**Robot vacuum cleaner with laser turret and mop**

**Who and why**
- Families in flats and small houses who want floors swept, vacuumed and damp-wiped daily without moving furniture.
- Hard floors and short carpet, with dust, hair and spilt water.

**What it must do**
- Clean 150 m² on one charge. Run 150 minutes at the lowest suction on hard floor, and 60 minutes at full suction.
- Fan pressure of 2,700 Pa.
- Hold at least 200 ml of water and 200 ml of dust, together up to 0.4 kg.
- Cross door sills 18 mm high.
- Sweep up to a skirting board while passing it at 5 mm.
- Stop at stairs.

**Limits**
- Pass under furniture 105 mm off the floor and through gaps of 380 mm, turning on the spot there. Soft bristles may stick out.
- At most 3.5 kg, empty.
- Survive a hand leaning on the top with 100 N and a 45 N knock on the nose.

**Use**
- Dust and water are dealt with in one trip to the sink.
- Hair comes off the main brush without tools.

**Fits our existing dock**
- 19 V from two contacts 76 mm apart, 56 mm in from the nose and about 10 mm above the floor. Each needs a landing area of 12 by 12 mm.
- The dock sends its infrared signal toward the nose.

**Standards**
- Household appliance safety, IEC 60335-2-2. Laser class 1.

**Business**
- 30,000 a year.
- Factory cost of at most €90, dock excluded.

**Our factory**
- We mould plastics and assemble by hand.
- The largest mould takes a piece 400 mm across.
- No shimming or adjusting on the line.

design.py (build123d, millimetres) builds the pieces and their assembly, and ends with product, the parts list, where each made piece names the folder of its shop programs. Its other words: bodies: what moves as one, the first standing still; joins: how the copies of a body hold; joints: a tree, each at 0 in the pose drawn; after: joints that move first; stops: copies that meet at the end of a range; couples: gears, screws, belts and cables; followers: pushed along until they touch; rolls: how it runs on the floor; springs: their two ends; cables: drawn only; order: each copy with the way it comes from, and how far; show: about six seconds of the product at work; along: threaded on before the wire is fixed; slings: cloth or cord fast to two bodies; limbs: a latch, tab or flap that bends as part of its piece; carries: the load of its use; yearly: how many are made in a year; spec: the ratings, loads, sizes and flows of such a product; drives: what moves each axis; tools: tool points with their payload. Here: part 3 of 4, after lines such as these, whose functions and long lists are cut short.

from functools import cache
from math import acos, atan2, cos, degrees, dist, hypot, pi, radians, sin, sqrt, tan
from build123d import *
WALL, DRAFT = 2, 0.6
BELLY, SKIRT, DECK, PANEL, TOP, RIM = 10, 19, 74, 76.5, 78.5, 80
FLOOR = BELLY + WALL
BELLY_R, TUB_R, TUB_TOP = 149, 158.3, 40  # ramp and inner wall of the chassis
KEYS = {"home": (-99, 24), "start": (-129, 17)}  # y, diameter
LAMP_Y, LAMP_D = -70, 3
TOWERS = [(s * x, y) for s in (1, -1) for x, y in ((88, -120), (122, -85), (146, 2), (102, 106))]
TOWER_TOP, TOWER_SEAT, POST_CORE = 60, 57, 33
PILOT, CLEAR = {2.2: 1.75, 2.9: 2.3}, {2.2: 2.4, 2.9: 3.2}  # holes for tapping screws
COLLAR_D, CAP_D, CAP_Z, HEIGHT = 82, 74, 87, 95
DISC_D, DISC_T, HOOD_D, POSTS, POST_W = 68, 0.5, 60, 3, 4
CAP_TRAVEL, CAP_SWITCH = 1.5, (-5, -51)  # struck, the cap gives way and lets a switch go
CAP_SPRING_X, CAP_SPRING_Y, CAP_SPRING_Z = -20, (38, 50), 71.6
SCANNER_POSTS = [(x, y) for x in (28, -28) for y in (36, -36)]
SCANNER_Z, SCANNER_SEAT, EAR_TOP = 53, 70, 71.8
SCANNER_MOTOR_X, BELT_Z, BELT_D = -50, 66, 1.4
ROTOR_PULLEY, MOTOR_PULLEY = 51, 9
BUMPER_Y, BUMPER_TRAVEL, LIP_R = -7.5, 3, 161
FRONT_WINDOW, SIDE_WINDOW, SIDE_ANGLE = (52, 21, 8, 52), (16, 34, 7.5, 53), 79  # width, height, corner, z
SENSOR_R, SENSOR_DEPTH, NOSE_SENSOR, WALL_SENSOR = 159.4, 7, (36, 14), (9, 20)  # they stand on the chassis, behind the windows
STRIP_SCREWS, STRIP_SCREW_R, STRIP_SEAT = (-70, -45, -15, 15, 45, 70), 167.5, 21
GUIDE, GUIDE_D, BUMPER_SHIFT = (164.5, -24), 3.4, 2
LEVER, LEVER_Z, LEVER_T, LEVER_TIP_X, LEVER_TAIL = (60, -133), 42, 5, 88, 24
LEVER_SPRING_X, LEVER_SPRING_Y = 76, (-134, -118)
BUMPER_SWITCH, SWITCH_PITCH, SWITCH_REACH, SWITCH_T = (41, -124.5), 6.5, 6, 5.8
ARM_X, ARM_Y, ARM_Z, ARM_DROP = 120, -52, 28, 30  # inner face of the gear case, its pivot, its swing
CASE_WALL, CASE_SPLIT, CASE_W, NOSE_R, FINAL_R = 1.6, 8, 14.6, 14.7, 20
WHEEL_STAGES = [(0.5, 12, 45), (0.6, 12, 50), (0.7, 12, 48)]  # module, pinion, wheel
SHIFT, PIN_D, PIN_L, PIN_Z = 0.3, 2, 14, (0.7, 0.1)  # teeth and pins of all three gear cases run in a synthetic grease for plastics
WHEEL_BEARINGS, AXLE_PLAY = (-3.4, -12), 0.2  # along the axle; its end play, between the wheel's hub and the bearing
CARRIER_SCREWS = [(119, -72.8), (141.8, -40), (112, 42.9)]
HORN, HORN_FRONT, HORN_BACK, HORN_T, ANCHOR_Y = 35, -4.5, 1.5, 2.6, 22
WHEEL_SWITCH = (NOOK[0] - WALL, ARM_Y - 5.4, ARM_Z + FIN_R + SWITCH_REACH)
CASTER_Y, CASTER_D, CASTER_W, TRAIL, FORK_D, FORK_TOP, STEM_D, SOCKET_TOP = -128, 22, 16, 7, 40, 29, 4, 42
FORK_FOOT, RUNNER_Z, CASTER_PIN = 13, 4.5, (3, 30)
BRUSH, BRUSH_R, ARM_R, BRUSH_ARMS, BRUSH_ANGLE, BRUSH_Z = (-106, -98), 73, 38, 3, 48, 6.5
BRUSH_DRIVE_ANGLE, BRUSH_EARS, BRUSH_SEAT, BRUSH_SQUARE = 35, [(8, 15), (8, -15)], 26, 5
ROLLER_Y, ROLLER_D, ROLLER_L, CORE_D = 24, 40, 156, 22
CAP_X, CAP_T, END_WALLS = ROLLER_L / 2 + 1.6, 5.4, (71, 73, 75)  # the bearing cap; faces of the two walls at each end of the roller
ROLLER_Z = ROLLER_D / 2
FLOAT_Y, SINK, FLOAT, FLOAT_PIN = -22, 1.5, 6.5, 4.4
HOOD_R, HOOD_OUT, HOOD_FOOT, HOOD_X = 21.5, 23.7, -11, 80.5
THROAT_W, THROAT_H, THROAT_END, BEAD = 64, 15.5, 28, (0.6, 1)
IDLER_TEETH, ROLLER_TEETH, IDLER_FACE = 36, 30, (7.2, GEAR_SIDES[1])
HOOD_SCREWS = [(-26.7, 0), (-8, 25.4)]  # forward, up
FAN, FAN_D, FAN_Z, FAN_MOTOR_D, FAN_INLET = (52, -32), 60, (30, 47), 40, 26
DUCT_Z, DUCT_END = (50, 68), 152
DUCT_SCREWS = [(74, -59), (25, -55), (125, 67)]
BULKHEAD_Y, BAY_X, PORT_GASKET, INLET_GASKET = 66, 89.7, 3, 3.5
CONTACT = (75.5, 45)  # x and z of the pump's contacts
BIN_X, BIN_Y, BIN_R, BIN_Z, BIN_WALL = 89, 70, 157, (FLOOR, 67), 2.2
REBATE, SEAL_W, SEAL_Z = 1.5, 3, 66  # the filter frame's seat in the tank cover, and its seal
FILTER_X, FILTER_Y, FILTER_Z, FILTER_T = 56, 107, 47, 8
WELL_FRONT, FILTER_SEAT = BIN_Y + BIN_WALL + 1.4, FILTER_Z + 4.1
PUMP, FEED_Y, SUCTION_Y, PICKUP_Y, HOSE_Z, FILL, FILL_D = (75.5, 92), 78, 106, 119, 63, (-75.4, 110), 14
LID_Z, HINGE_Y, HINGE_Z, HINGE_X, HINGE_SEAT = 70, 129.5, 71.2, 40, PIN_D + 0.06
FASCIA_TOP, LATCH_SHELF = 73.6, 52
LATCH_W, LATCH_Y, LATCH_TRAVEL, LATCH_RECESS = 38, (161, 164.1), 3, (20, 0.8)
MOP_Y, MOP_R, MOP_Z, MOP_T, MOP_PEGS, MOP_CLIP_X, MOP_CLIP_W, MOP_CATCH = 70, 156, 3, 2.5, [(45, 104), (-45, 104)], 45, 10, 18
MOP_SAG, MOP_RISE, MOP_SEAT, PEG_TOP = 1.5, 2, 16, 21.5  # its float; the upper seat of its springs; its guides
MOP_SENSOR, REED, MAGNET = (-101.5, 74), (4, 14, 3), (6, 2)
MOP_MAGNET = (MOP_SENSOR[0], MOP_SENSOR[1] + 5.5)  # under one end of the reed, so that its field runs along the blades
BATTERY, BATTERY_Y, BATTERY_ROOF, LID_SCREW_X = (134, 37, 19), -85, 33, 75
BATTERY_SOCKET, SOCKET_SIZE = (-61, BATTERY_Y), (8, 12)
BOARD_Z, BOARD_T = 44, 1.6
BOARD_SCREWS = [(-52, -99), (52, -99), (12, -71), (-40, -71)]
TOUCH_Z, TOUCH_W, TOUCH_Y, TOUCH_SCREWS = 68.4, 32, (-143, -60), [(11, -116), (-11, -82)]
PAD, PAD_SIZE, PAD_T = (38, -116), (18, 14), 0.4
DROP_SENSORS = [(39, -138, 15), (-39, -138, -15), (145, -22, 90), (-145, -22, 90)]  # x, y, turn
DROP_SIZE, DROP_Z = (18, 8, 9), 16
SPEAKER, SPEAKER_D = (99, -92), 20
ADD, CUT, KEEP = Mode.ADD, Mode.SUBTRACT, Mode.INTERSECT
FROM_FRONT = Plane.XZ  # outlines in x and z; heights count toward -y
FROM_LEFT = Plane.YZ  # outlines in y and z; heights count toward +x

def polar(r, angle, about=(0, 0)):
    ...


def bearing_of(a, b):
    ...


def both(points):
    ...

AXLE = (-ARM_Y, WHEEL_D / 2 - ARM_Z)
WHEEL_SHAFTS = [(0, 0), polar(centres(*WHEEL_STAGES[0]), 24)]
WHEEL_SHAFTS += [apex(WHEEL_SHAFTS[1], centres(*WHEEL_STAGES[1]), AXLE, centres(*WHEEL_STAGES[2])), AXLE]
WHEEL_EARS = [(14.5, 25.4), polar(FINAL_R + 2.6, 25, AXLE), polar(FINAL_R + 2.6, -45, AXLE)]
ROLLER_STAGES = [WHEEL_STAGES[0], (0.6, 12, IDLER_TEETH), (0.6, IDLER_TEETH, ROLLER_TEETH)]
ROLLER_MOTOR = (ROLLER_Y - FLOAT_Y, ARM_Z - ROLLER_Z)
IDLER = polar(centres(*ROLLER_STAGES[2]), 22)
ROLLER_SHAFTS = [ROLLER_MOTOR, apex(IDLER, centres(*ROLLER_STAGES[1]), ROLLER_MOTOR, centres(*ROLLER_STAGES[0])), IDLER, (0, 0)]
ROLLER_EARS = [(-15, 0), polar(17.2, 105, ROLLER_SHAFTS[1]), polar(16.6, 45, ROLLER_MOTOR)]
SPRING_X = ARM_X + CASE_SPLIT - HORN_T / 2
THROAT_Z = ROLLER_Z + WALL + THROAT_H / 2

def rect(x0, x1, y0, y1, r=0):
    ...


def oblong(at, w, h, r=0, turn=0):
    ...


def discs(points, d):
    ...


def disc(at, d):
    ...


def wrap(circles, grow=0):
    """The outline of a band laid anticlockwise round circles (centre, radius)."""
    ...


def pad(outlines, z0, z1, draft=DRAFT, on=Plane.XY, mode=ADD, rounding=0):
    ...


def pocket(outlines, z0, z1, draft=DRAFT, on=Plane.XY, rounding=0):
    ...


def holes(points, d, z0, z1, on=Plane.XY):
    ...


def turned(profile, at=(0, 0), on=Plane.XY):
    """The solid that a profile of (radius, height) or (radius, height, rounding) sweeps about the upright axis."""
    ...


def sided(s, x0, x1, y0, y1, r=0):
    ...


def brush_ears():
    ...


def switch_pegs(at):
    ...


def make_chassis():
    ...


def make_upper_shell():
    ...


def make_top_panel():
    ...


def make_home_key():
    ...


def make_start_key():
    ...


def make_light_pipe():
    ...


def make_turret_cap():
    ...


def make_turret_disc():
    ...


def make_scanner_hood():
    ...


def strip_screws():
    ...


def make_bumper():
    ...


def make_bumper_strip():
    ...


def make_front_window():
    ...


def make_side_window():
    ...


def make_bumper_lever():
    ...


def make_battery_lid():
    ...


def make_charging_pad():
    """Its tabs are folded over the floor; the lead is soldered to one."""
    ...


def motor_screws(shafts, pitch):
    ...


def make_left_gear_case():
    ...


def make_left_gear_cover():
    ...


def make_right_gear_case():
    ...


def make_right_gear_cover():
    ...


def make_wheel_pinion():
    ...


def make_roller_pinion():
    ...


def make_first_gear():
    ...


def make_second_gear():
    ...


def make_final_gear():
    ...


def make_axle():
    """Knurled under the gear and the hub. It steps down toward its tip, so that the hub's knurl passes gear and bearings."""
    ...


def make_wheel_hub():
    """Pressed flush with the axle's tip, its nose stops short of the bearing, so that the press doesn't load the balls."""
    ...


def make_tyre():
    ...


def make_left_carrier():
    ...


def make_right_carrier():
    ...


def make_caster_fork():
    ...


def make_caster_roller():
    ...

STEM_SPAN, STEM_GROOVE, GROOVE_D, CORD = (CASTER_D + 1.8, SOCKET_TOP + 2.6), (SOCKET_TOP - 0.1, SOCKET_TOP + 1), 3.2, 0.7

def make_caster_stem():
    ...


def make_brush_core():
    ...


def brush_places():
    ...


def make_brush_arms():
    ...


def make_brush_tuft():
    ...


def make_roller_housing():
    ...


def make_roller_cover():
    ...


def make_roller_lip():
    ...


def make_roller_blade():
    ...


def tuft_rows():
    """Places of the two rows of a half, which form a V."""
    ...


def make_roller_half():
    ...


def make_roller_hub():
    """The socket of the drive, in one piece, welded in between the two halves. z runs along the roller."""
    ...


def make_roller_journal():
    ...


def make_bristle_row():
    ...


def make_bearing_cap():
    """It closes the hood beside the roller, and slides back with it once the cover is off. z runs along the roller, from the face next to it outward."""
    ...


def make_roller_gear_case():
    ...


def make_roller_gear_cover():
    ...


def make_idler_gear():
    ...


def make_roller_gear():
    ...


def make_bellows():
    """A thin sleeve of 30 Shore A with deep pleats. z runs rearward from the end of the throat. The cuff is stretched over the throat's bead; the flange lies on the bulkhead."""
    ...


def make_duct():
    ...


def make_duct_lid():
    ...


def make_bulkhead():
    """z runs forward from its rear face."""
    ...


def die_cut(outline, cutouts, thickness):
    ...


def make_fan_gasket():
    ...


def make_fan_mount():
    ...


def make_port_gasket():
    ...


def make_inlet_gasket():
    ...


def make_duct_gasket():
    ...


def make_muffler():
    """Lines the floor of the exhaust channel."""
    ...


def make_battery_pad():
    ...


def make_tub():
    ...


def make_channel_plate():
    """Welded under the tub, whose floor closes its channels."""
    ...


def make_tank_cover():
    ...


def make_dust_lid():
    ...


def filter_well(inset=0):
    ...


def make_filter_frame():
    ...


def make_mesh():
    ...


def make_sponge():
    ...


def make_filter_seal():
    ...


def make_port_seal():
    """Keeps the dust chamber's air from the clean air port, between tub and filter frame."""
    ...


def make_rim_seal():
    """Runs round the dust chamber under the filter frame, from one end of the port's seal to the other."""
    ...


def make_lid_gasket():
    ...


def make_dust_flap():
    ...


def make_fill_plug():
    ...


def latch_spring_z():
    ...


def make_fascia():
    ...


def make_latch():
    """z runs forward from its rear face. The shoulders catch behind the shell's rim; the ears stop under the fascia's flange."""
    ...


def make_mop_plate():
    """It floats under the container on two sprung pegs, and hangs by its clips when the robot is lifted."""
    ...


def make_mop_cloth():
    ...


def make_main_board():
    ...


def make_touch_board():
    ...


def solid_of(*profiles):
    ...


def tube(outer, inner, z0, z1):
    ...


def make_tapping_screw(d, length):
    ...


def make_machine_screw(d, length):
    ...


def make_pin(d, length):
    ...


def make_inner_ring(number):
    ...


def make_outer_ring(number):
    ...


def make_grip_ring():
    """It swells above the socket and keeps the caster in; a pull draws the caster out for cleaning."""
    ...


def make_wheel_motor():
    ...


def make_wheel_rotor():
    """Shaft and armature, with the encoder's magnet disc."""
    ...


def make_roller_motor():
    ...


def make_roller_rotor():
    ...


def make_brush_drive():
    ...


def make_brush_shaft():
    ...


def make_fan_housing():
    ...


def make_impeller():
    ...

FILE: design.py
def make_scanner_base():
    motor, top = (SCANNER_MOTOR_X, 0), SCANNER_Z + 10
    with BuildPart() as part:
        pad(disc((0, 0), 68), SCANNER_Z, top, 0)
        pad([wrap([((0, 0), 30), (motor, 14)]), *(wrap([(p, 3.5), ((p[0] / 2, p[1] / 2), 5)]) for p in SCANNER_POSTS)], top - 2, top, 0)
        pad(disc(motor, 24.4), top - 2, top - 12.5, 0)
        pad(discs(SCANNER_POSTS, 7), top, SCANNER_SEAT, 0)
        holes(SCANNER_POSTS, 4.8, top - 2, SCANNER_SEAT - WALL)
        holes(SCANNER_POSTS, CLEAR[2.2], top, SCANNER_SEAT)
        holes([(0, 0)], 32.1, SCANNER_Z + 2, top)  # thin ring bearing
        holes([motor], 2.06, top - 11, top)
    return part.part


def make_scanner_rotor():
    r, seat = ROTOR_PULLEY / 2, SCANNER_SEAT + 1
    with BuildPart() as part:
        add(turned([(4, SCANNER_Z + 2.1), (16, SCANNER_Z + 2.1), (16, BELT_Z - 2), (r + 1.4, BELT_Z - 2), (r + 1.4, BELT_Z - 1), (r, BELT_Z - 0.8), (r, BELT_Z + 0.8), (r + 1.4, BELT_Z + 1),
                    (r + 1.4, seat - 1), (HOOD_D / 2, seat - 1), (HOOD_D / 2, seat), (HOOD_D / 2 - 1.56, seat), (HOOD_D / 2 - 1.56, seat + 3), (4, seat + 3)]))
        # Optical head: board, receiver lens, laser
        pad(rect(-20, 20, -6, 8, 1), seat + 3, CAP_Z + 1, 0)
        pad([disc((10, CAP_Z - 4), 10), disc((-12, CAP_Z - 4), 6)], -8, -22, 0, FROM_FRONT)
    return part.part


def make_scanner_pulley():
    r = MOTOR_PULLEY / 2
    return solid_of([(0, SCANNER_Z - 0.9), (1, SCANNER_Z - 0.9), (1, BELT_Z - 2), (r + 1.4, BELT_Z - 2), (r + 1.4, BELT_Z - 1), (r, BELT_Z - 0.8), (r, BELT_Z + 0.8), (r + 1.4, BELT_Z + 1), (r + 1.4, BELT_Z + 2), (0, BELT_Z + 2)])


def make_scanner_belt():
    wheels = [((0, 0), ROTOR_PULLEY / 2), ((SCANNER_MOTOR_X, 0), MOTOR_PULLEY / 2)]
    return die_cut(wrap(wheels, BELT_D), [wrap(wheels)], BELT_D)


def make_switch():
    """Its leaf lies toward +y, with its tip toward +x."""
    # Free, the tip stands 9.5 from the holes; all are drawn with it held down
    with BuildPart() as part:
        pad(rect(-6.4, 6.4, -1.5, 5), 0, SWITCH_T, 0)
        pad([rect(-6, 6.4, SWITCH_REACH - 0.3, SWITCH_REACH), rect(-6, -5.7, 5, SWITCH_REACH), rect(-2.5, -1.3, 5, SWITCH_REACH)], 0.9, 4.9, 0)
        pad([oblong((x, -3), 0.6, 3) for x in (-5, 0, 5)], 2.4, 3.4, 0)
        holes(switch_pegs((0, 0)), 2, 0, SWITCH_T)
    return part.part


def block(w, d, h, r=0):
    return die_cut(oblong((0, 0), w, d, r), [], h)


def make_drop_sensor():
    with BuildPart() as part:
        add(block(*DROP_SIZE))
        pad(discs(both([(4, 0)]), 4), 0, -2, 0)
    return part.part


def make_infrared_sensor(w, h):
    """z runs inward from its face. A groove on each side takes the chassis' fork."""
    outside, inside = sqrt((TUB_R - 0.2) ** 2 - (w / 2) ** 2), sqrt((TUB_R - 2.45) ** 2 - (w / 2 + 2) ** 2)
    with BuildPart() as part:
        add(block(w + 4, h, SENSOR_DEPTH))
        pocket([sided(s, w / 2, w, -h, h) for s in (1, -1)], SENSOR_R - outside, SENSOR_R - inside, 0)
    return part.part


def make_mop_sensor():
    return block(*REED)


def make_mop_magnet():
    return die_cut(disc((0, 0), MAGNET[0]), [], MAGNET[1])


def make_battery():
    """Two pairs of cells end to end in a sleeve, with the protection board between the pairs."""
    length, width, height = BATTERY
    with BuildPart() as part:
        pad(oblong((0, height / 2), width, height, 9), -length / 2, length / 2, 0, FROM_LEFT)
    return part.part


def make_battery_socket():
    """Its flange lies under the bay's roof, and its blades on the battery's pads."""
    w, d = SOCKET_SIZE
    with BuildPart() as part:
        add(block(w, d, 6.5))
        pad(oblong((0, 0), w + 3, d + 3, 1), 0, -1, 0)
        pad([oblong((0, y), 4, 2) for y in (-3.5, 0, 3.5)], -1, FLOOR - 0.2 + BATTERY[2] - BATTERY_ROOF, 0)  # drawn pressed in
    return part.part


def make_speaker():
    return solid_of([(0, 0), (SPEAKER_D / 2, 0), (SPEAKER_D / 2, 2.5), (6.5, 3.5), (6.5, 5.5), (0, 5.5)])


def make_touch_foam():
    return die_cut(disc((0, 0), 8), [], PANEL - TOUCH_Z - BOARD_T)  # drawn squeezed


def make_felt_washer():
    return tube(10, 7.2, 0, 1.5)


def make_contact_plate():
    return block(12, 5, 4)


def make_spring_contacts():
    with BuildPart() as part:
        add(make_contact_plate())
        pad(discs(both([(2.5, 0)]), 1.5), 0, -2.25, 0)  # drawn pressed in by 1
    return part.part


PUMP_TOP, BARB = BIN_Z[0] + BIN_WALL + 38, 4


def make_pump():
    with BuildPart() as part:
        pad(disc((0, 0), 15.5), BIN_Z[0] + BIN_WALL, PUMP_TOP, 0)
        pad(discs([(0, BARB), (0, -BARB)], 2.4), PUMP_TOP, PUMP_TOP + 5, 0)
        holes([(0, BARB), (0, -BARB)], 1.2, PUMP_TOP - 4, PUMP_TOP + 5)
        pocket(oblong((0, 0), 6, 11, 2), PUMP_TOP - 6, PUMP_TOP - 3, 0)
    return part.part


def hose(y0, y1):
    """Over from a barb of the pump, and down to a spigot in the floor."""
    with BuildPart() as part:
        with BuildLine(Plane.YZ) as way:
            FilletPolyline((y0, PUMP_TOP + 1), (y0, HOSE_Z), (y1, HOSE_Z), (y1, BIN_Z[0] + BIN_WALL), radius=4.8)
        with BuildSketch(Plane.XY.offset(PUMP_TOP + 1)), Locations((0, y0)):
            Circle(2)
            Circle(1, mode=CUT)
        sweep(path=way.line)
    return part.part


def make_suction_hose():
    return hose(PUMP[1] + BARB, SUCTION_Y)


def make_feed_hose():
    return hose(PUMP[1] - BARB, FEED_Y)


def make_filter():
    return die_cut(filter_well(1.8), [], FILTER_T)


# Springs: wire, outside, active coils, free length, fitted length, ends. They are drawn as tubes, the wheel's without its hooks
WHEEL_SPRING = (0.7, 6, 44, 42, ANCHOR_Y - ARM_Y - HORN_BACK, "hooks")  # the free length is inside the hooks; hooked round horn and post, it is 5 longer than its tube
LEVER_SPRING = (0.4, 4.2, 12, 21, LEVER_SPRING_Y[1] - LEVER_SPRING_Y[0], "closed")
LATCH_SPRING = (0.45, 4.2, 9, 15, latch_spring_z()[1] - latch_spring_z()[0], "closed")
TURRET_SPRING = (0.5, 4.2, 9, 13.5, CAP_SPRING_Y[1] - CAP_SPRING_Y[0], "closed")
MOP_SPRING = (0.4, 5.2, 8, 17, MOP_SEAT - MOP_Z - MOP_T, "closed")  # with the plate's weight, the two press the cloth down with 4 N


def spring(wire, outer, coils, free, fitted, ends):
    return tube(outer, outer - 2 * wire, 0, fitted)


def make_wheel_spring():
    return spring(*WHEEL_SPRING)


def make_lever_spring():
    return spring(*LEVER_SPRING)


def make_latch_spring():
    return spring(*LATCH_SPRING)


def make_turret_spring():
    return spring(*TURRET_SPRING)


def make_mop_spring():
    return spring(*MOP_SPRING)


# Places

SIDES = {"left": 1, "right": -1}
FLIP, MIDWAY = Rot(180, 0, 0), Pos(0, 0, -SWITCH_T / 2)
AT_ROLLER = Pos(0, ROLLER_Y, ROLLER_Z)
AT_BRUSH = Location(BRUSH, BRUSH_ANGLE)
ROLLER_GEARS = Plane((-HOOD_X, ROLLER_Y, ROLLER_Z), (0, -1, 0), (-1, 0, 0)).location
REARWARD, FORWARD = Rot(-90, 0, 0), Rot(90, 0, 0)  # turn a piece's z toward +y or -y


def arm_origin(s):
    return Plane((s * ARM_X, ARM_Y, ARM_Z), (0, 1, 0), (1, 0, 0)).location


def on_arm(s, at=(0, 0), out=0, spin=0):
    return arm_origin(s) * Pos(*at, s * out) * Rot(0, 0, spin) * (Pos() if s > 0 else FLIP)


def on_roller(at=(0, 0), out=0, spin=0):
    return ROLLER_GEARS * Pos(*at, out) * Rot(0, 0, spin)


def spins(shafts, stages):
    """The angle of each shaft of a train at which its teeth mesh, with the output at 0. On one shaft both gears have a tooth at that angle."""
    angles = [0]
    for a, b, (_, driver, driven) in zip(shafts[-2::-1], shafts[:0:-1], stages[::-1]):
        way = bearing_of(b, a)
        angles.insert(0, way + 180 + 180 / driver - (angles[0] - way) * driven / driver)
    return angles


WHEEL_SPINS, ROLLER_SPINS = spins(WHEEL_SHAFTS, WHEEL_STAGES), spins(ROLLER_SHAFTS, ROLLER_STAGES)
WHEEL_MOTOR_SPIN, ROLLER_MOTOR_SPIN = bearing_of(*WHEEL_SHAFTS[:2]), bearing_of(*ROLLER_SHAFTS[:2])
HALVES = (AT_ROLLER, AT_ROLLER * FLIP)


if __name__ == "__main__":
    sides = SIDES.values()
    small, short, long = make_tapping_screw(2.2, 6.5), make_tapping_screw(2.9, 9.5), make_tapping_screw(2.9, 13)
    case_screw, gear_pin = make_tapping_screw(2.2, 9.5), make_pin(PIN_D, PIN_L)
    side_window, lever, switch = make_side_window(), make_bumper_lever(), make_switch()
    wheel_motor, wheel_pinion, hub = make_wheel_motor(), make_wheel_pinion(), make_wheel_hub()
    roller_half, bristles, tuft = make_roller_half(), make_bristle_row(), make_brush_tuft()
    assembly = Compound(children=[
        Pos() * make_chassis(),  # Chassis-1
        Pos() * make_upper_shell(),  # Upper shell-1
        Pos(0, 0, PANEL) * make_top_panel(),  # Top panel-1
        Pos(0, KEYS["home"][0], PANEL) * make_home_key(),  # Home key-1
        Pos(0, KEYS["start"][0], PANEL) * make_start_key(),  # Start key-1
        Pos(0, LAMP_Y, PANEL) * make_light_pipe(),  # Light pipe-1
        *[Pos(0, y, TOUCH_Z + BOARD_T) * make_touch_foam() for y, _ in KEYS.values()],  # Touch foam
        Pos(0, 0, TOUCH_Z) * make_touch_board(),  # Touch board-1
        *[Pos(*p, TOUCH_Z) * FLIP * small for p in TOUCH_SCREWS],  # Touch board screw
        *[Pos(*p, TOWER_SEAT) * FLIP * long for p in TOWERS],  # Shell screw
        Pos() * make_turret_cap(),  # Turret cap-1
        Pos(0, 0, HEIGHT - DISC_T) * make_turret_disc(),  # Turret disc-1
        Pos(CAP_SPRING_X, CAP_SPRING_Y[0], CAP_SPRING_Z) * REARWARD * make_turret_spring(),  # Turret spring-1
        Pos(*CAP_SWITCH, DECK - SWITCH_T) * switch,  # Turret switch-1
        Pos() * make_scanner_hood(),  # Scanner hood-1
        Pos() * make_scanner_base(),  # Scanner base-1
        Pos() * make_scanner_rotor(),  # Scanner rotor-1
        Pos(SCANNER_MOTOR_X, 0) * make_scanner_pulley(),  # Scanner pulley-1
        Pos(0, 0, BELT_Z - BELT_D / 2) * make_scanner_belt(),  # Scanner belt-1
        *[Pos(*p, SCANNER_SEAT - WALL) * FLIP * small for p in SCANNER_POSTS],  # Scanner screw
        Pos() * make_bumper(),  # Bumper-1
        Pos() * make_bumper_strip(),  # Bumper strip-1
        *[Pos(*p, STRIP_SEAT) * FLIP * case_screw for p in strip_screws()],  # Strip screw
        Pos() * make_front_window(),  # Front window-1
        *[Rot(0, 0, s * SIDE_ANGLE) * side_window for s in sides],  # Side window
        Pos(0, -SENSOR_R, FRONT_WINDOW[3]) * REARWARD * make_infrared_sensor(*NOSE_SENSOR),  # Dock receiver-1
        *[Rot(0, 0, s * SIDE_ANGLE) * Pos(0, -SENSOR_R, SIDE_WINDOW[3]) * REARWARD * make_infrared_sensor(*WALL_SENSOR) for s in sides],  # Wall sensor
        *[Pos(s * LEVER[0], LEVER[1], LEVER_Z + LEVER_T / 2) * Rot(0, 90 - 90 * s, 0) * lever for s in sides],  # Bumper lever
        *[Pos(*p, LEVER_Z + LEVER_T + 0.2) * long for p in both([LEVER])],  # Lever screw
        *[Pos(s * LEVER_SPRING_X, LEVER_SPRING_Y[0], LEVER_Z + LEVER_T / 2) * REARWARD * make_lever_spring() for s in sides],  # Lever spring
        *[Location((s * BUMPER_SWITCH[0], BUMPER_SWITCH[1], LEVER_Z + SWITCH_T / 2), 180) * Rot(0, 90 - 90 * s, 0) * MIDWAY * switch for s in sides],  # Bumper switch
        arm_origin(1) * make_left_gear_case(),  # Left gear case-1
        arm_origin(1) * make_left_gear_cover(),  # Left gear cover-1
        arm_origin(-1) * make_right_gear_case(),  # Right gear case-1
        arm_origin(-1) * make_right_gear_cover(),  # Right gear cover-1

        *[on_arm(s, p, CASE_SPLIT + 2) * case_screw for s in sides for p in WHEEL_EARS],  # Case screw
        *[on_arm(s, spin=WHEEL_MOTOR_SPIN) * wheel_motor for s in sides],  # Wheel motor
        *[on_arm(s) * make_wheel_rotor() for s in sides],  # Wheel rotor
        *[on_arm(s, p, CASE_WALL) * make_machine_screw(3, 5) for s in sides for p in motor_screws(WHEEL_SHAFTS, 17)],  # Wheel motor screw
        *[on_arm(s, spin=WHEEL_SPINS[0]) * wheel_pinion for s in sides],  # Wheel pinion
        *[on_arm(s, WHEEL_SHAFTS[1], spin=WHEEL_SPINS[1]) * make_first_gear() for s in sides],  # First gear
        *[on_arm(s, WHEEL_SHAFTS[2], spin=WHEEL_SPINS[2]) * make_second_gear() for s in sides],  # Second gear
        *[on_arm(s, AXLE) * make_final_gear() for s in sides],  # Final gear
        *[on_arm(s, p, z) * gear_pin for s in sides for p, z in zip(WHEEL_SHAFTS[1:3], PIN_Z)],  # Gear pin
        *[on_arm(s, AXLE) * make_axle() for s in sides],  # Axle
        *[on_arm(s, AXLE, out) * make_outer_ring(685) for s in sides for out in WHEEL_BEARINGS],  # Wheel bearing outer
        *[on_arm(s, AXLE, out) * make_inner_ring(685) for s in sides for out in WHEEL_BEARINGS],  # Wheel bearing inner
        *[on_arm(s, AXLE) * hub for s in sides],  # Wheel hub
        *[on_arm(s, AXLE) * make_tyre() for s in sides],  # Tyre
        Pos() * make_left_carrier(),  # Left carrier-1
        Pos() * make_right_carrier(),  # Right carrier-1
        *[Pos(*p, ARM_Z + WALL) * short for p in both(CARRIER_SCREWS)],  # Carrier screw
        *[Pos(s * SPRING_X, ARM_Y + HORN_BACK, ARM_Z + HORN) * REARWARD * make_wheel_spring() for s in sides],  # Wheel spring
        *[Plane((s * (WHEEL_SWITCH[0] - SWITCH_T / 2), *WHEEL_SWITCH[1:]), (0, 1, 0), (-1, 0, 0)).location * MIDWAY * switch for s in sides],  # Wheel switch
        Pos(0, CASTER_Y) * make_caster_fork(),  # Caster fork-1
        Pos(0, CASTER_Y) * make_caster_stem(),  # Caster stem-1
        Pos(0, CASTER_Y, sum(STEM_GROOVE) / 2) * make_grip_ring(),  # Grip ring-1
        Pos(0, CASTER_Y + TRAIL, CASTER_D / 2) * Rot(0, 90, 0) * make_caster_roller(),  # Caster roller-1
        Pos(-CASTER_PIN[1] / 2, CASTER_Y + TRAIL, CASTER_D / 2) * Rot(0, 90, 0) * make_pin(*CASTER_PIN),  # Caster pin-1
        Location(BRUSH, BRUSH_DRIVE_ANGLE) * make_brush_drive(),  # Brush drive-1
        AT_BRUSH * make_brush_shaft(),  # Brush shaft-1
        *[Pos(*p, BRUSH_SEAT + 2) * short for p in brush_ears()],  # Brush drive screw
        Pos(*BRUSH, FLOOR) * make_felt_washer(),  # Felt washer-1
        AT_BRUSH * make_brush_core(),  # Brush core-1
        AT_BRUSH * make_brush_arms(),  # Brush arms-1
        *[AT_BRUSH * place * tuft for place in brush_places()],  # Brush tuft
        Pos(*BRUSH, BRUSH_Z - 0.6) * FLIP * make_machine_screw(2, 6),  # Brush screw-1
        AT_ROLLER * make_roller_housing(),  # Roller housing-1
        AT_ROLLER * make_roller_cover(),  # Roller cover-1
        AT_ROLLER * make_roller_lip(),  # Roller lip-1
        *[place * roller_half for place in HALVES],  # Roller half
        *[place * make_roller_blade() for place in HALVES],  # Roller blade
        *[place * row * bristles for place in HALVES for row in tuft_rows()],  # Bristle row
        AT_ROLLER * Rot(0, 90, 0) * make_roller_journal(),  # Roller journal-1
        AT_ROLLER * Rot(0, 90, 0) * make_roller_hub(),  # Roller hub-1
        AT_ROLLER * FROM_LEFT.offset(CAP_X).location * make_bearing_cap(),  # Bearing cap-1
        AT_ROLLER * FROM_LEFT.offset(CAP_X).location * make_outer_ring(683),  # Cap bearing outer-1
        AT_ROLLER * FROM_LEFT.offset(CAP_X).location * make_inner_ring(683),  # Cap bearing inner-1
        on_roller() * make_roller_gear_case(),  # Roller gear case-1
        on_roller() * make_roller_gear_cover(),  # Roller gear cover-1
        *[on_roller(p, CASE_SPLIT + 2) * case_screw for p in ROLLER_EARS],  # Case screw
        *[on_roller(p, CASE_WALL) * small for p in HOOD_SCREWS],  # Hood screw
        on_roller(ROLLER_MOTOR, spin=ROLLER_MOTOR_SPIN) * make_roller_motor(),  # Roller motor-1
        on_roller(ROLLER_MOTOR) * make_roller_rotor(),  # Roller rotor-1
        *[on_roller(p, CASE_WALL) * make_machine_screw(2.5, 5) for p in motor_screws(ROLLER_SHAFTS, 16)],  # Roller motor screw
        on_roller(ROLLER_MOTOR, spin=ROLLER_SPINS[0]) * make_roller_pinion(),  # Roller pinion-1
        on_roller(ROLLER_SHAFTS[1], spin=ROLLER_SPINS[1]) * make_first_gear(),  # First gear-3
        on_roller(IDLER, spin=ROLLER_SPINS[2]) * make_idler_gear(),  # Idler gear-1
        on_roller() * make_roller_gear(),  # Roller gear-1
        *[on_roller(p, z) * gear_pin for p, z in zip(ROLLER_SHAFTS[1:3], PIN_Z)],  # Gear pin
        on_roller(out=1) * make_outer_ring(688),  # Roller bearing outer-1
        on_roller(out=1) * make_inner_ring(688),  # Roller bearing inner-1
        Pos(0, ROLLER_Y + THROAT_END, THROAT_Z) * REARWARD * make_bellows(),  # Bellows-1
        Pos(0, BULKHEAD_Y + 2) * FORWARD * make_bulkhead(),  # Bulkhead-1
        Pos(0, BULKHEAD_Y + 2 + PORT_GASKET) * FORWARD * make_port_gasket(),  # Port gasket-1
        Pos(0, BULKHEAD_Y + 2 + INLET_GASKET) * FORWARD * make_inlet_gasket(),  # Inlet gasket-1
        Pos(0, BULKHEAD_Y) * FORWARD * make_duct_gasket(),  # Duct gasket-1
        Pos(CONTACT[0], BULKHEAD_Y + 2, CONTACT[1]) * FORWARD * make_spring_contacts(),  # Spring contacts-1
        Pos(*FAN) * make_fan_housing(),  # Fan housing-1
        Pos(*FAN) * make_impeller(),  # Impeller-1
        Pos(*FAN, FAN_Z[0] - 3) * make_fan_mount(),  # Fan mount-1
        Pos(0, 0, FAN_Z[1]) * make_fan_gasket(),  # Fan gasket-1
        Pos() * make_duct(),  # Duct-1
        Pos() * make_duct_lid(),  # Duct lid-1
        Pos(81.5, 20, DUCT_Z[0] + 1.6) * make_muffler(),  # Muffler-1
        *[Pos(*p, DUCT_Z[0] + 1.6) * short for p in DUCT_SCREWS],  # Duct screw
        Pos() * make_tub(),  # Tub-1
        Pos() * make_tank_cover(),  # Tank cover-1
        Pos() * make_channel_plate(),  # Channel plate-1
        Pos() * make_fascia(),  # Fascia-1
        Pos(0, LATCH_Y[1]) * FORWARD * make_latch(),  # Latch-1
        Pos(0, sum(LATCH_Y) / 2, LATCH_SHELF) * make_latch_spring(),  # Latch spring-1
        Pos() * make_dust_lid(),  # Dust lid-1
        *[Pos(s * HINGE_X - 6, HINGE_Y, HINGE_Z) * Rot(0, 90, 0) * make_pin(PIN_D, 12) for s in sides],  # Hinge pin
        Pos(0, 0, LID_Z - 1.5) * make_lid_gasket(),  # Lid gasket-1
        Pos() * make_filter_frame(),  # Filter frame-1
        Pos(0, 0, SEAL_Z) * make_rim_seal(),  # Rim seal-1
        Pos(0, 0, FILTER_Z + 1.5) * make_mesh(),  # Mesh-1
        Pos(0, 0, FILTER_Z + 2) * make_sponge(),  # Sponge-1
        Pos(0, 0, FILTER_Z + 1.5) * make_filter_seal(),  # Filter seal-1
        Pos(0, 0, FILTER_SEAT) * make_filter(),  # Filter-1
        Pos(0, WELL_FRONT, BIN_Z[1]) * Rot(DRAFT, 0, 0) * Pos(0, 0, -BIN_Z[1]) * FORWARD * make_port_seal(),  # Port seal-1
        Pos(0, BIN_Y + BIN_WALL, BIN_Z[1]) * Rot(DRAFT, 0, 0) * Pos(0, 0, THROAT_Z + 1 - BIN_Z[1]) * REARWARD * make_dust_flap(),  # Dust flap-1
        Pos(*FILL, BIN_Z[1] + WALL) * make_fill_plug(),  # Fill plug-1
        Pos(*PUMP) * make_pump(),  # Pump-1
        Pos(PUMP[0], 0) * make_suction_hose(),  # Suction hose-1
        Pos(PUMP[0], 0) * make_feed_hose(),  # Feed hose-1
        Pos(CONTACT[0], BIN_Y + 0.25, CONTACT[1]) * REARWARD * make_contact_plate(),  # Contact plate-1
        Pos() * make_mop_plate(),  # Mop plate-1
        Pos() * make_mop_cloth(),  # Mop cloth-1
        *[Pos(*p, MOP_Z + MOP_T) * make_mop_spring() for p in MOP_PEGS],  # Mop spring
        Pos(*MOP_MAGNET, MOP_Z + MOP_T) * make_mop_magnet(),  # Mop magnet-1
        Pos(*MOP_SENSOR, FLOOR) * make_mop_sensor(),  # Mop sensor-1
        Pos(0, BATTERY_Y, FLOOR - 0.2) * make_battery(),  # Battery-1
        Pos(*BATTERY_SOCKET, BATTERY_ROOF) * make_battery_socket(),  # Battery socket-1
        Pos(0, BATTERY_Y, BATTERY_ROOF - 3) * make_battery_pad(),  # Battery pad-1
        Pos(0, BATTERY_Y, BELLY) * make_battery_lid(),  # Battery lid-1
        *[Pos(s * LID_SCREW_X, BATTERY_Y, FLOOR) * FLIP * small for s in sides],  # Battery lid screw
        Pos(0, 0, BOARD_Z) * make_main_board(),  # Main board-1
        *[Pos(*p, BOARD_Z + BOARD_T) * short for p in BOARD_SCREWS],  # Board screw
        *[Pos(*p, BELLY - PAD_T) * make_charging_pad() for p in both([PAD])],  # Charging pad
        *[Location((x, y, DROP_Z), turn) * make_drop_sensor() for x, y, turn in DROP_SENSORS],  # Drop sensor
        Pos(*SPEAKER, FLOOR) * make_speaker(),  # Speaker-1
    ])


# The product

def copies(name, *numbers):
    return [f"{name}-{n}" for n in numbers or (1,)]


def singles(*names):
    return [f"{name}-1" for name in names]


def run_of(name, count, group=1):
    """The copies of a piece that comes in groups of a count, one group a side."""
    return copies(name, *range(count * (group - 1) + 1, count * group + 1))


def made(name, material, finish, **more):
    return name, {"folder": name.lower().replace(" ", "_"), "material": material, "finish": finish, **more}


def unit(what, finish, grams, material="plastic", **more):
    return {"bought": what, "finish": finish, "material": material, "grams": grams, **more}


def tapped(d, pitch, points, z0, z1):
    return [{"male": False, "d": d, "pitch": pitch, "from": [*p, z0], "to": [*p, z1]} for p in points]


GREY, BLACK, WHITE, ORANGE, SMOKE = "#3b3a39 plastic", "#1b1b1c plastic", "white plastic", "#e2621b plastic", "#08080a plastic"
WHEEL_MOTOR = "brushed DC motor 370, 14.4 V 5800 rpm, 18 mNm stall, with knurled shaft and Hall encoder"
ROLLER_DRIVE = "brushed DC motor 385, 14.4 V 10500 rpm, 45 mNm stall, with knurled shaft"
BRUSH_DRIVE = "gear motor for the side brush, 14.4 V 1.5 W, 40:1, 300 rpm"
BLOWER = "brushless motor with suction fan and driver, 14.4 V 25 W, 20000 rpm, 2700 Pa"
SCANNER = "laser distance scanner 5 V 2 W, class 1, with motor and belt"
SWITCH = "microswitch with leaf, 30 V 0.1 A, trips 6.9 +- 0.3 from its holes"

PIECES = dict([
    made("Chassis", "ABS V0", BLACK), made("Upper shell", "ABS", GREY),
    made("Home key", "PC", "#2a2a2d plastic"), made("Start key", "PC", "#2a2a2d plastic"), made("Light pipe", "PC", "clear"),
    made("Turret cap", "PC-ABS", BLACK), made("Turret spring", "stainless steel 304", "steel"), made("Turret disc", "aluminium 5052-H32", "#45484d anodised aluminium"), made("Scanner hood", "ABS", ORANGE),
    made("Bumper", "PC-ABS", GREY), made("Bumper strip", "ABS", "#323130 plastic"), made("Front window", "PC", SMOKE), made("Side window", "PC", SMOKE),
    made("Bumper lever", "acetal (POM)", WHITE), made("Lever spring", "stainless steel 304", "steel"),
    *(made(f"{side} gear {half}", "PA6-GF30", BLACK) for side in ("Left", "Right", "Roller") for half in ("case", "cover")),
    made("Wheel pinion", "PA6", WHITE), made("First gear", "acetal (POM)", WHITE), made("Second gear", "PA6", WHITE), made("Final gear", "acetal (POM)", WHITE),
    made("Axle", "cold-heading steel C10C", "zinc steel"), made("Wheel hub", "ABS", "#55565a plastic"), made("Tyre", "TPU", "black rubber"),
    made("Left carrier", "ABS", BLACK), made("Right carrier", "ABS", BLACK), made("Wheel spring", "stainless steel 304", "steel"),
    made("Caster fork", "PA6", BLACK), made("Caster stem", "cold-heading steel C10C", "zinc steel"), made("Caster roller", "acetal (POM)", BLACK),
    made("Brush core", "PA6", BLACK), made("Brush arms", "TPE", "black rubber"),
    made("Roller housing", "ABS", BLACK), made("Roller cover", "ABS", GREY), made("Roller lip", "rubber EPDM", "black rubber"),
    made("Roller half", "ABS", ORANGE), made("Roller blade", "rubber EPDM", "grey rubber"), made("Bearing cap", "ABS", ORANGE),
    made("Roller journal", "cold-heading steel C10C", "zinc steel"), made("Roller hub", "ABS", BLACK),
    made("Roller pinion", "PA6", WHITE), made("Idler gear", "PA6", WHITE), made("Roller gear", "acetal (POM)", WHITE),
    made("Bellows", "rubber EPDM", "grey rubber"), made("Bulkhead", "ABS", BLACK), made("Duct", "ABS", "#b9bcb8 plastic"), made("Duct lid", "ABS", "#b9bcb8 plastic"),
    *(made(name, "foam", "dark grey foam") for name in ("Port gasket", "Inlet gasket", "Duct gasket", "Fan gasket", "Muffler", "Lid gasket", "Port seal", "Filter seal", "Rim seal", "Sponge", "Battery pad")),
    made("Fan mount", "rubber EPDM", "black rubber"),
    made("Tub", "ABS", "clear"), made("Tank cover", "ABS", "clear"), made("Fascia", "ABS", GREY), made("Dust lid", "ABS", "clear"), made("Filter frame", "ABS", ORANGE),
    made("Latch", "acetal (POM)", GREY), made("Latch spring", "stainless steel 304", "steel"), made("Mesh", "fabric", "white fabric"),
    made("Dust flap", "rubber EPDM", "grey rubber"), made("Fill plug", "silicone", "orange rubber"),
    made("Channel plate", "ABS", BLACK), made("Mop plate", "ABS", BLACK), made("Mop cloth", "fabric", "grey fabric"), made("Mop spring", "stainless steel 304", "steel"),
    made("Battery lid", "ABS V0", BLACK), made("Charging pad", "brass C260", "nickel", set=True), made("Main board", "FR4", "green"), made("Touch board", "FR4", "green"),
]) | {
    **{name: {"bought": "TAPPING 2.2x6.5"} for name in ("Touch board screw", "Scanner screw", "Hood screw", "Battery lid screw")},
    **{name: {"bought": "TAPPING 2.2x9.5"} for name in ("Strip screw", "Case screw")},
    **{name: {"bought": "TAPPING 2.9x9.5"} for name in ("Carrier screw", "Brush drive screw", "Duct screw", "Board screw")},
    **{name: {"bought": "TAPPING 2.9x13"} for name in ("Shell screw", "Lever screw")},
    # These three have a locking patch on the thread, which their names can't say
    "Wheel motor screw": {"bought": "ISO7045 M3x5"}, "Roller motor screw": {"bought": "ISO7045 M2.5x5"}, "Brush screw": {"bought": "ISO7045 M2x6"},
    "Gear pin": {"bought": "ISO2338 2x14"}, "Hinge pin": {"bought": "ISO2338 2x12"},
    "Caster pin": {"bought": "ISO2338 3x30"},  # long enough for the well's wall to keep it in both cheeks
    "Grip ring": unit("O-ring 3 x 0.7, NBR", "black rubber", 0.01, "rubber"),
    **{f"{name} bearing {ring}": {"bought": f"BEARING {number}"} for name, number in (("Wheel", 685), ("Roller", 688), ("Cap", 683)) for ring in ("inner", "outer")},
    "Wheel motor": unit(WHEEL_MOTOR, "zinc steel", 38, "steel", threads=tapped(3, 0.5, [(0, 8.5), (0, -8.5)], 0, -4)), "Wheel rotor": unit(WHEEL_MOTOR, "steel", 17, "steel"),
    "Roller motor": unit(ROLLER_DRIVE, "zinc steel", 54, "steel", threads=tapped(2.5, 0.45, [(0, 8), (0, -8)], 0, -4)), "Roller rotor": unit(ROLLER_DRIVE, "steel", 24, "steel"),
    "Brush drive": unit(BRUSH_DRIVE, BLACK, 44), "Brush shaft": unit(BRUSH_DRIVE, WHITE, 3, threads=tapped(2, 0.4, [(0, 0)], BRUSH_Z + 1, BRUSH_Z + 7)),
    "Fan housing": unit(BLOWER, "#e4e0d2 plastic", 105), "Impeller": unit(BLOWER, WHITE, 25),
    "Scanner base": unit(SCANNER, BLACK, 110), "Scanner rotor": unit(SCANNER, BLACK, 55), "Scanner pulley": unit(SCANNER, WHITE, 4), "Scanner belt": unit(SCANNER, "black rubber", 1, "rubber"),
    "Top panel": unit("chemically strengthened glass 2 mm, 315 across, cut and drilled to drawing, edges ground, back-printed", "#101114 plastic", 370, "glass"),
    "Battery": unit("lithium-ion battery pack 4S 18650, 14.8 V 3200 mAh, with protection, thermistor and contact pads", "blue plastic", 210),
    "Bumper switch": unit(SWITCH, BLACK, 0.6), "Wheel switch": unit(SWITCH, BLACK, 0.6), "Turret switch": unit(SWITCH, BLACK, 0.6), "Battery socket": unit("spring blade connector, 3 poles, 8 A", BLACK, 1.5),
    "Drop sensor": unit("infrared reflex sensor 3.3 V", SMOKE, 2.5), "Wall sensor": unit("infrared distance sensor 3.3 V", "green", 2), "Dock receiver": unit("infrared receiver 38 kHz with distance sensor, 3.3 V", "green", 4),
    "Mop sensor": unit("reed switch in a case 14 x 4 x 3, 30 V 0.1 A, closes within 10 mm of its magnet", BLACK, 0.4), "Mop magnet": unit("neodymium magnet 6 x 2, nickel plated", "nickel", 0.4, "steel"),
    "Speaker": unit("speaker 20 mm, 8 ohm 1 W", "steel", 4, "steel"), "Touch foam": unit("conductive foam pad 8 x 9", "grey foam", 0.2, "foam"),
    "Spring contacts": unit("spring pin connector, 2 poles, 2 A", BLACK, 1), "Contact plate": unit("contact pad connector, 2 poles, 2 A", BLACK, 1),
    "Pump": unit("diaphragm water pump 5 V 1 W, with anti-siphon valve", WHITE, 16),
    "Suction hose": unit("silicone hose 2 x 4", "white rubber", 1, "silicone", tube=4), "Feed hose": unit("silicone hose 2 x 4", "white rubber", 1, "silicone", tube=4),
    "Filter": unit("pleated H12 filter in a frame, 108 x 30 x 8", "white", 9, "paper"), "Felt washer": unit("felt washer 7.2 x 10 x 1.5", "white felt", 0.1, "felt"),
    "Brush tuft": unit("nylon bristle tuft", "#d9782d plastic", 0.4, "PA6"), "Bristle row": unit("nylon bristle strip, 12 tufts", BLACK, 1.2, "PA6"),
}

CONTAINER = singles("Tub", "Tank cover", "Fascia", "Latch spring", "Filter frame", "Mesh", "Sponge", "Filter", "Filter seal", "Port seal", "Fill plug", "Pump", "Suction hose", "Feed hose",
                    "Contact plate", "Channel plate", "Rim seal", "Dust flap") + run_of("Hinge pin", 2)
BODIES = {
    "frame": ["Chassis-1"],
    "bumper": singles("Bumper", "Bumper strip", "Front window") + run_of("Side window", 2) + run_of("Strip screw", 6),
    "turret cap": singles("Turret cap", "Turret disc"), "mop": singles("Mop plate", "Mop cloth", "Mop magnet") + run_of("Mop spring", 2),
    "caster": singles("Caster fork", "Caster stem", "Grip ring", "Caster pin"), "caster roller": ["Caster roller-1"],
    "side brush": singles("Brush shaft", "Brush core", "Brush arms", "Brush screw") + run_of("Brush tuft", BRUSH_ARMS),
    "roller housing": singles("Roller housing", "Roller cover", "Roller lip", "Bearing cap", "Cap bearing outer", "Roller gear case", "Roller gear cover", "Roller motor", "Roller bearing outer")
    + run_of("Case screw", 3, 3) + run_of("Gear pin", 2, 3) + run_of("Hood screw", 2) + run_of("Roller motor screw", 2),
    "roller": singles("Roller gear", "Roller bearing inner", "Roller journal", "Roller hub", "Cap bearing inner") + run_of("Roller half", 2) + run_of("Roller blade", 2) + run_of("Bristle row", 4),
    "roller idler": ["Idler gear-1"], "roller first gear": ["First gear-3"], "roller rotor": singles("Roller rotor", "Roller pinion"),
    "scanner": singles("Scanner rotor", "Scanner hood"), "scanner pulley": ["Scanner pulley-1"], "fan": ["Impeller-1"],
    "container": CONTAINER, "latch": ["Latch-1"], "dust lid": singles("Dust lid", "Lid gasket"),
}

# The welds are ultrasonic; their energy directors are left off
JOINS = [
    ["Top panel-1", "Upper shell-1", "glue"],  # bedded on foam tape, which isn't drawn
    ["Home key-1", "Upper shell-1", "glue"], ["Start key-1", "Upper shell-1", "glue"], ["Turret disc-1", "Turret cap-1", "glue"],
    *([foam, "Touch board-1", "glue"] for foam in run_of("Touch foam", 2)), ["Scanner hood-1", "Scanner rotor-1", "glue"],
    ["Front window-1", "Bumper-1", "glue"], ["Turret switch-1", "Upper shell-1", "glue"],
    ["Caster stem-1", "Caster fork-1", "press"], ["Caster pin-1", "Caster fork-1", "press"],
    ["Brush arms-1", "Brush core-1", "overmould"], *(["Brush arms-1", t, "overmould"] for t in run_of("Brush tuft", BRUSH_ARMS)),
    ["Roller cover-1", "Roller housing-1", "snap"], ["Roller lip-1", "Roller cover-1", "glue"], ["Roller half-1", "Roller half-2", "weld"],
    *(["Roller hub-1", half, "weld"] for half in run_of("Roller half", 2)), ["Bellows-1", "Roller housing-1", "glue"],
    *([f"Bristle row-{k + 1}", f"Roller half-{k // 2 + 1}", "glue"] for k in range(4)),
    ["Cap bearing outer-1", "Bearing cap-1", "glue"], ["Roller bearing outer-1", "Roller gear case-1", "glue"], ["Roller pinion-1", "Roller rotor-1", "press"],
    *([p, "Bulkhead-1", "glue"] for p in singles("Bellows", "Port gasket", "Inlet gasket", "Duct gasket", "Spring contacts")),
    ["Duct lid-1", "Duct-1", "weld"], ["Fan gasket-1", "Fan housing-1", "glue"], ["Muffler-1", "Duct-1", "glue"],
    ["Tank cover-1", "Tub-1", "weld"], ["Fascia-1", "Tub-1", "weld"], ["Channel plate-1", "Tub-1", "weld"], ["Fill plug-1", "Tank cover-1", "snap"], ["Pump-1", "Tub-1", "glue"], ["Contact plate-1", "Tub-1", "glue"],
    *([line, p, "press"] for line in singles("Suction hose", "Feed hose") for p in singles("Pump", "Tub")), ["Dust flap-1", "Tub-1", "glue"],
    *([pin, "Tank cover-1", "glue"] for pin in run_of("Hinge pin", 2)),  # a dab in the outer lug: a press fit would crack the thin lugs
    ["Lid gasket-1", "Dust lid-1", "glue"], ["Rim seal-1", "Tank cover-1", "glue"], ["Filter frame-1", "Rim seal-1", "rests"],
    *([p, "Filter frame-1", "glue"] for p in singles("Mesh", "Filter seal", "Port seal")), ["Sponge-1", "Mesh-1", "rests"], ["Filter-1", "Filter seal-1", "rests"],
    ["Mop plate-1", "Fascia-1", "snap"], ["Mop plate-1", "Tub-1", "snap"], ["Mop magnet-1", "Mop plate-1", "glue"],
    ["Mop cloth-1", "Mop plate-1", "glue"],  # it peels off for washing: hook-and-loop tape, of which only the hooks are glued on
    *([p, "Chassis-1", "glue"] for p in singles("Battery pad", "Battery socket", "Speaker")),
    *([p, "Chassis-1", "stake"] for p in run_of("Charging pad", 2)),
    *([p, "Chassis-1", "glue"] for p in run_of("Bumper switch", 2) + run_of("Drop sensor", 4) + run_of("Wall sensor", 2) + singles("Dock receiver", "Mop sensor")),  # a dab of hot melt
]

X, Y, Z = [1, 0, 0], [0, 1, 0], [0, 0, 1]
RIGHT, FRONT, BELOW = [-1, 0, 0], [0, -1, 0], [0, 0, -1]


def hinge(name, on, at, axis, **more):
    return {"name": name, "type": "hinge", "on": on, "moves": name, "at": list(at), "axis": axis, **more}


def put(what, way=None, travel=0):
    return {"put": [what] if isinstance(what, str) else what, **({"from": list(way), "travel": travel} if way else {})}


def group(name, *steps):
    return {"group": name, "steps": list(steps)}


def mesh(follows, drive, driver_teeth, follower_teeth, between):
    return {"follows": follows, "drive": drive, "ratio": -driver_teeth / follower_teeth, "between": between}


FLOAT_AT, PULLED_OUT, CATCH_BEND = (0, FLOAT_Y, ARM_Z), {"latch": LATCH_TRAVEL, "container": 110}, 5
JOINTS = [
    # The bumper also yaws and shifts 2 to either side in its guides; only its way back is listed
    {"name": "bumper", "type": "slide", "on": "frame", "moves": "bumper", "at": [0, GUIDE[1], SKIRT], "axis": Y, "range": [0, BUMPER_TRAVEL]},
    {"name": "turret cap", "type": "slide", "on": "frame", "moves": "turret cap", "at": [0, 0, SCANNER_SEAT], "axis": Y, "range": [0, CAP_TRAVEL]},
    hinge("caster", "frame", (0, CASTER_Y, FORK_TOP), Z), hinge("caster roller", "caster", (0, CASTER_Y + TRAIL, CASTER_D / 2), X),
    hinge("side brush", "frame", (*BRUSH, FLOOR), Z), hinge("scanner", "frame", (0, 0, BELT_Z), Z), hinge("scanner pulley", "frame", (SCANNER_MOTOR_X, 0, BELT_Z), Z), hinge("fan", "frame", (*FAN, FAN_Z[0]), Z),
    hinge("roller housing", "frame", FLOAT_AT, X, range=[-SINK, FLOAT], holds_by="load", lifted=True),  # the floor carries it, by the bristles
    *(hinge(name, "roller housing", on_roller(at).position, X) for name, at in zip(("roller rotor", "roller first gear", "roller idler", "roller"), ROLLER_SHAFTS)),
    {"name": "container", "type": "slide", "on": "frame", "moves": "container", "at": [0, BIN_Y, FLOOR], "axis": Y, "range": [0, 110], "comes_out": True, "after": {"latch": LATCH_TRAVEL}},
    {"name": "latch", "type": "slide", "on": "container", "moves": "latch", "at": [0, sum(LATCH_Y) / 2, DECK], "axis": BELOW, "range": [0, LATCH_TRAVEL]},
    {"name": "mop", "type": "slide", "on": "container", "moves": "mop", "at": [0, MOP_PEGS[0][1], MOP_SEAT], "axis": Z, "range": [-MOP_SAG, MOP_RISE], "holds_by": "load", "lifted": True},  # the floor carries it
    hinge("dust lid", "container", (0, HINGE_Y, HINGE_Z), RIGHT, range=[0, 160], after=PULLED_OUT | {"lid catch": CATCH_BEND}),
]
STOPS = [
    {"joint": "bumper", "at": 0, "between": ["Bumper strip-1", "Chassis-1"]}, {"joint": "bumper", "at": BUMPER_TRAVEL, "between": ["Bumper strip-1", "Chassis-1"]},
    {"joint": "roller housing", "at": -SINK, "between": ["Roller housing-1", "Chassis-1"]}, {"joint": "roller housing", "at": FLOAT, "between": ["Roller housing-1", "Duct-1"]},
    {"joint": "latch", "at": 0, "between": ["Latch-1", "Fascia-1"]}, {"joint": "latch", "at": LATCH_TRAVEL, "between": ["Latch-1", "Fascia-1"]},
    *({"joint": "turret cap", "at": at, "between": ["Turret cap-1", "Upper shell-1"]} for at in (0, CAP_TRAVEL)),
    {"joint": "mop", "at": -MOP_SAG, "between": ["Mop plate-1", "Fascia-1"]}, {"joint": "mop", "at": MOP_RISE, "between": ["Mop plate-1", "Channel plate-1"]},
]
COUPLES = [
    mesh("roller idler", "roller", ROLLER_TEETH, IDLER_TEETH, ["Idler gear-1", "Roller gear-1"]),
    mesh("roller first gear", "roller idler", IDLER_TEETH, ROLLER_STAGES[1][1], ["First gear-3", "Idler gear-1"]),
    mesh("roller rotor", "roller first gear", ROLLER_STAGES[0][2], ROLLER_STAGES[0][1], ["Roller pinion-1", "First gear-3"]),
    {"follows": "scanner pulley", "drive": "scanner", "between": ["Scanner pulley-1", "Scanner rotor-1"], "belt": "Scanner belt-1"},
]
DRIVES = [
    {"joint": "roller", "by": singles("Roller motor", "Roller rotor"), "rated": 0.06, "peak": 0.1, "speed": 5700},
    {"joint": "side brush", "by": singles("Brush drive", "Brush shaft"), "rated": 0.03, "peak": 0.1, "speed": 1800},
    {"joint": "scanner", "by": singles("Scanner base", "Scanner pulley"), "rated": 0.003, "peak": 0.008, "speed": 2160},
    {"joint": "fan", "by": singles("Fan housing", "Impeller"), "rated": 0.01, "peak": 0.015, "speed": 120000},
]
SPRINGS = [{"copy": "Latch spring-1", "from": ["container", [0, sum(LATCH_Y) / 2, latch_spring_z()[0]]], "to": ["latch", [0, sum(LATCH_Y) / 2, latch_spring_z()[1]]]},
           {"copy": "Turret spring-1", **{end: [body, [CAP_SPRING_X, y, CAP_SPRING_Z]] for end, body, y in zip(("from", "to"), ("turret cap", "frame"), CAP_SPRING_Y)}},
           *({"copy": f"Mop spring-{n}", "from": ["mop", [*at, MOP_Z + MOP_T]], "to": ["container", [*at, MOP_SEAT]]} for n, at in enumerate(MOP_PEGS, 1))]
FOLLOWERS, WHEEL_STEPS = [], []

for n, (side, s) in enumerate(SIDES.items(), 1):
    arm, wheel, lever_name, outward, inward = f"{side} arm", f"{side} wheel", f"{side} lever", [s, 0, 0], [-s, 0, 0]
    case, cover, carrier = (f"{side.title()} {name}-1" for name in ("gear case", "gear cover", "carrier"))
    motor, rotor, first_pinion, first, second, final, axle, wheel_hub, tyre = (f"{name}-{n}" for name in ("Wheel motor", "Wheel rotor", "Wheel pinion", "First gear", "Second gear", "Final gear", "Axle", "Wheel hub", "Tyre"))
    outers, inners, pins = (run_of(name, 2, n) for name in ("Wheel bearing outer", "Wheel bearing inner", "Gear pin"))
    shafts = [f"{side} rotor", f"{side} first gear", f"{side} second gear", wheel]
    BODIES |= {arm: [case, cover, motor, *outers, *pins, *run_of("Case screw", 3, n), *run_of("Wheel motor screw", 2, n)], lever_name: [f"Bumper lever-{n}"],
               **dict(zip(shafts, ([rotor, first_pinion], [first], [second], [final, axle, wheel_hub, tyre, *inners])))}
    JOINS += [[first_pinion, rotor, "press"], [final, axle, "press"], [wheel_hub, axle, "press"], [tyre, wheel_hub, "overmould"], *([p, case, "glue"] for p in outers),
              [f"Wheel switch-{n}", carrier, "glue"], [f"Side window-{n}", "Bumper-1", "glue"]]
    JOINTS += [hinge(arm, "frame", on_arm(s).position, RIGHT, range=[0, ARM_DROP], lifted=True), *(hinge(name, arm, on_arm(s, at).position, X) for name, at in zip(shafts, WHEEL_SHAFTS)),
               hinge(lever_name, "frame", (s * LEVER[0], LEVER[1], LEVER_Z), [0, 0, s], range=[0, 9])]
    STOPS += [{"joint": arm, "at": 0, "between": [cover, carrier]}, {"joint": arm, "at": ARM_DROP, "between": [case, "Chassis-1"]}]
    COUPLES += [mesh(shafts[k], shafts[k + 1], WHEEL_STAGES[k][2], WHEEL_STAGES[k][1], pair) for k, pair in ((2, [second, final]), (1, [first, second]), (0, [first_pinion, first]))]
    DRIVES += [{"joint": wheel, "by": [motor, rotor], "rated": 0.15, "peak": 0.7, "speed": 480}]
    FOLLOWERS += [{"joint": lever_name, "between": [f"Bumper lever-{n}", "Bumper-1"], "toward": -1}]
    SPRINGS += [{"copy": f"Wheel spring-{n}", "from": [arm, [s * SPRING_X, ARM_Y + HORN_BACK, ARM_Z + HORN]], "to": ["frame", [s * SPRING_X, ANCHOR_Y, ARM_Z + HORN]]},
                {"copy": f"Lever spring-{n}", **{end: [body, [s * LEVER_SPRING_X, y, LEVER_Z + LEVER_T / 2]] for end, body, y in zip(("from", "to"), (lever_name, "frame"), LEVER_SPRING_Y)}}]
    WHEEL_STEPS += [
        group(f"{side} axle", put(final), put(axle, outward, 30)),
        group(wheel, put(wheel_hub), {"put": [tyre], "in_place": "poured"}),  # injected round the hub
        group(arm, put(case), put([outers[0], inners[0]], outward, 15), put([outers[1], inners[1]], inward, 20), put(pins, outward, 16),
              put([motor, rotor], inward, 36), put(run_of("Wheel motor screw", 2, n), outward, 15), put(first, outward, 15), put(first_pinion, outward, 12),
              # The wheel is pressed on while the case is open, with the axle's head on an anvil
              put(f"@{side} axle", outward, 35), put(f"@{wheel}", inward, 40), put(second, outward, 15), put(cover, outward, 10), put(run_of("Case screw", 3, n), outward, 15)),
        put(f"@{arm}", Z, 80), put(carrier, Z, 60), put(run_of("Carrier screw", 3, n), Z, 60), put(f"Wheel spring-{n}", Z, 20), put(f"Wheel switch-{n}", inward, 10),
    ]

ORDER = [
    put("Chassis-1"), put(run_of("Charging pad", 2), BELOW, 12), put("Battery socket-1", BELOW, 35), put(run_of("Drop sensor", 4) + singles("Speaker", "Mop sensor"), Z, 65), put(run_of("Bumper switch", 2), Z, 30),
    put(run_of("Wall sensor", 2) + ["Dock receiver-1"], Z, 25),
    put(run_of("Bumper lever", 2), Z, 30), put(run_of("Lever screw", 2), Z, 30), put(run_of("Lever spring", 2), Z, 30),
    group("caster", put("Caster fork-1"), put("Caster stem-1", Z, 10), put("Caster roller-1", BELOW, 20), put("Caster pin-1", X, 35), put("Grip ring-1", Z, 5)),
    put(singles("Brush drive", "Brush shaft"), Z, 60), put(run_of("Brush drive screw", 2), Z, 50),
    group("upper roller half", put("Roller half-1"), put(run_of("Bristle row", 2), BELOW, 22)),
    group("roller", put("Roller half-2"), put(run_of("Bristle row", 2, 2), Z, 22), put(run_of("Roller blade", 2) + singles("Roller journal", "Roller hub"), Z, 15), put("@upper roller half", Z, 20)),
    group("bearing cap", put("Bearing cap-1"), put(singles("Cap bearing outer", "Cap bearing inner"), RIGHT, 6)),
    group("roller with cap", put("@roller"), put("@bearing cap", X, 12)),
    group("roller gearbox", put("Roller gear case-1"), put(singles("Roller bearing outer", "Roller bearing inner"), RIGHT, 12), put(run_of("Gear pin", 2, 3), RIGHT, 16),
          put(singles("Roller motor", "Roller rotor"), X, 12), put(run_of("Roller motor screw", 2), RIGHT, 15), put("First gear-3", RIGHT, 15), put("Roller pinion-1", RIGHT, 12),
          put("Roller gear-1", RIGHT, 25), put("Idler gear-1", RIGHT, 15), put("Roller gear cover-1", RIGHT, 10), put(run_of("Case screw", 3, 3), RIGHT, 15)),
    group("roller cover", put("Roller cover-1"), put("Roller lip-1", BELOW, 5)),
    group("roller module", put("Roller housing-1"), put("@roller gearbox", RIGHT, 45), put(run_of("Hood screw", 2), RIGHT, 25)),
    put("@roller module", Z, 75),
    *WHEEL_STEPS,
    group("bulkhead", put("Bulkhead-1"), put(singles("Port gasket", "Inlet gasket", "Spring contacts"), Y, 8), put("Duct gasket-1", FRONT, 5)),
    put("Bellows-1", Y, 20), put("@bulkhead", Z, 65), put("Fan mount-1", Z, 50), put(singles("Fan housing", "Impeller"), Z, 60), put("Fan gasket-1", Z, 30),
    group("duct", put("Duct-1"), put("Muffler-1", Z, 20), put("Duct lid-1", Z, 5)),
    put("@duct", Z, 30), put(run_of("Duct screw", 3), Z, 35), put("Main board-1", Z, 35), put(run_of("Board screw", 4), Z, 40),
    group("fascia", put("Fascia-1"), put("Latch-1", FRONT, 12), put("Latch spring-1", FRONT, 12)),
    group("dust lid", put("Dust lid-1"), put("Lid gasket-1", BELOW, 3)),
    group("filter", put("Filter frame-1"), put("Mesh-1", Z, 25), put("Filter seal-1", Z, 25), put("Sponge-1", Z, 25), put("Filter-1", Z, 25), put("Port seal-1", FRONT, 6)),
    group("container", put("Tub-1"), put("Channel plate-1", BELOW, 5), put("Contact plate-1", FRONT, 8), put("Pump-1", Z, 60), put(singles("Suction hose", "Feed hose"), Z, 60), {"put": ["Dust flap-1"], "path": [[0, 5, 0], [0, 0, 55]]},
          put("Tank cover-1", Z, 6), put("@fascia", Y, 30), put(singles("Fill plug", "Rim seal"), Z, 8), put("@filter", Z, 25), put("@dust lid", Z, 20), put("Hinge pin-1", X, 14), put("Hinge pin-2", RIGHT, 14)),
    put("@container", Y, 120),
    group("turret", put("Turret cap-1"), put("Turret disc-1", Z, 3), put("Turret spring-1", Z, 30)),

    group("scanner", put(singles("Scanner base", "Scanner rotor", "Scanner pulley", "Scanner belt")), put("Scanner hood-1", Z, 22)),
    group("touch board", put("Touch board-1"), put(run_of("Touch foam", 2), Z, 5)),
    group("top", put("Upper shell-1"), put("@turret", BELOW, 80), put("Turret switch-1", BELOW, 60), put("@scanner", BELOW, 75), put(run_of("Scanner screw", 4), BELOW, 60), put("@touch board", BELOW, 60), put(run_of("Touch board screw", 2), BELOW, 60),
          put(singles("Home key", "Start key", "Light pipe"), Z, 10), put("Top panel-1", Z, 22)),
    put("@top", Z, 60), put(run_of("Shell screw", 8), BELOW, 65),
    group("bumper", put("Bumper-1"), put("Front window-1", Y, 10), *(put(f"Side window-{n}", (*polar(-1, s * SIDE_ANGLE - 90), 0), 10) for n, s in enumerate(SIDES.values(), 1))),
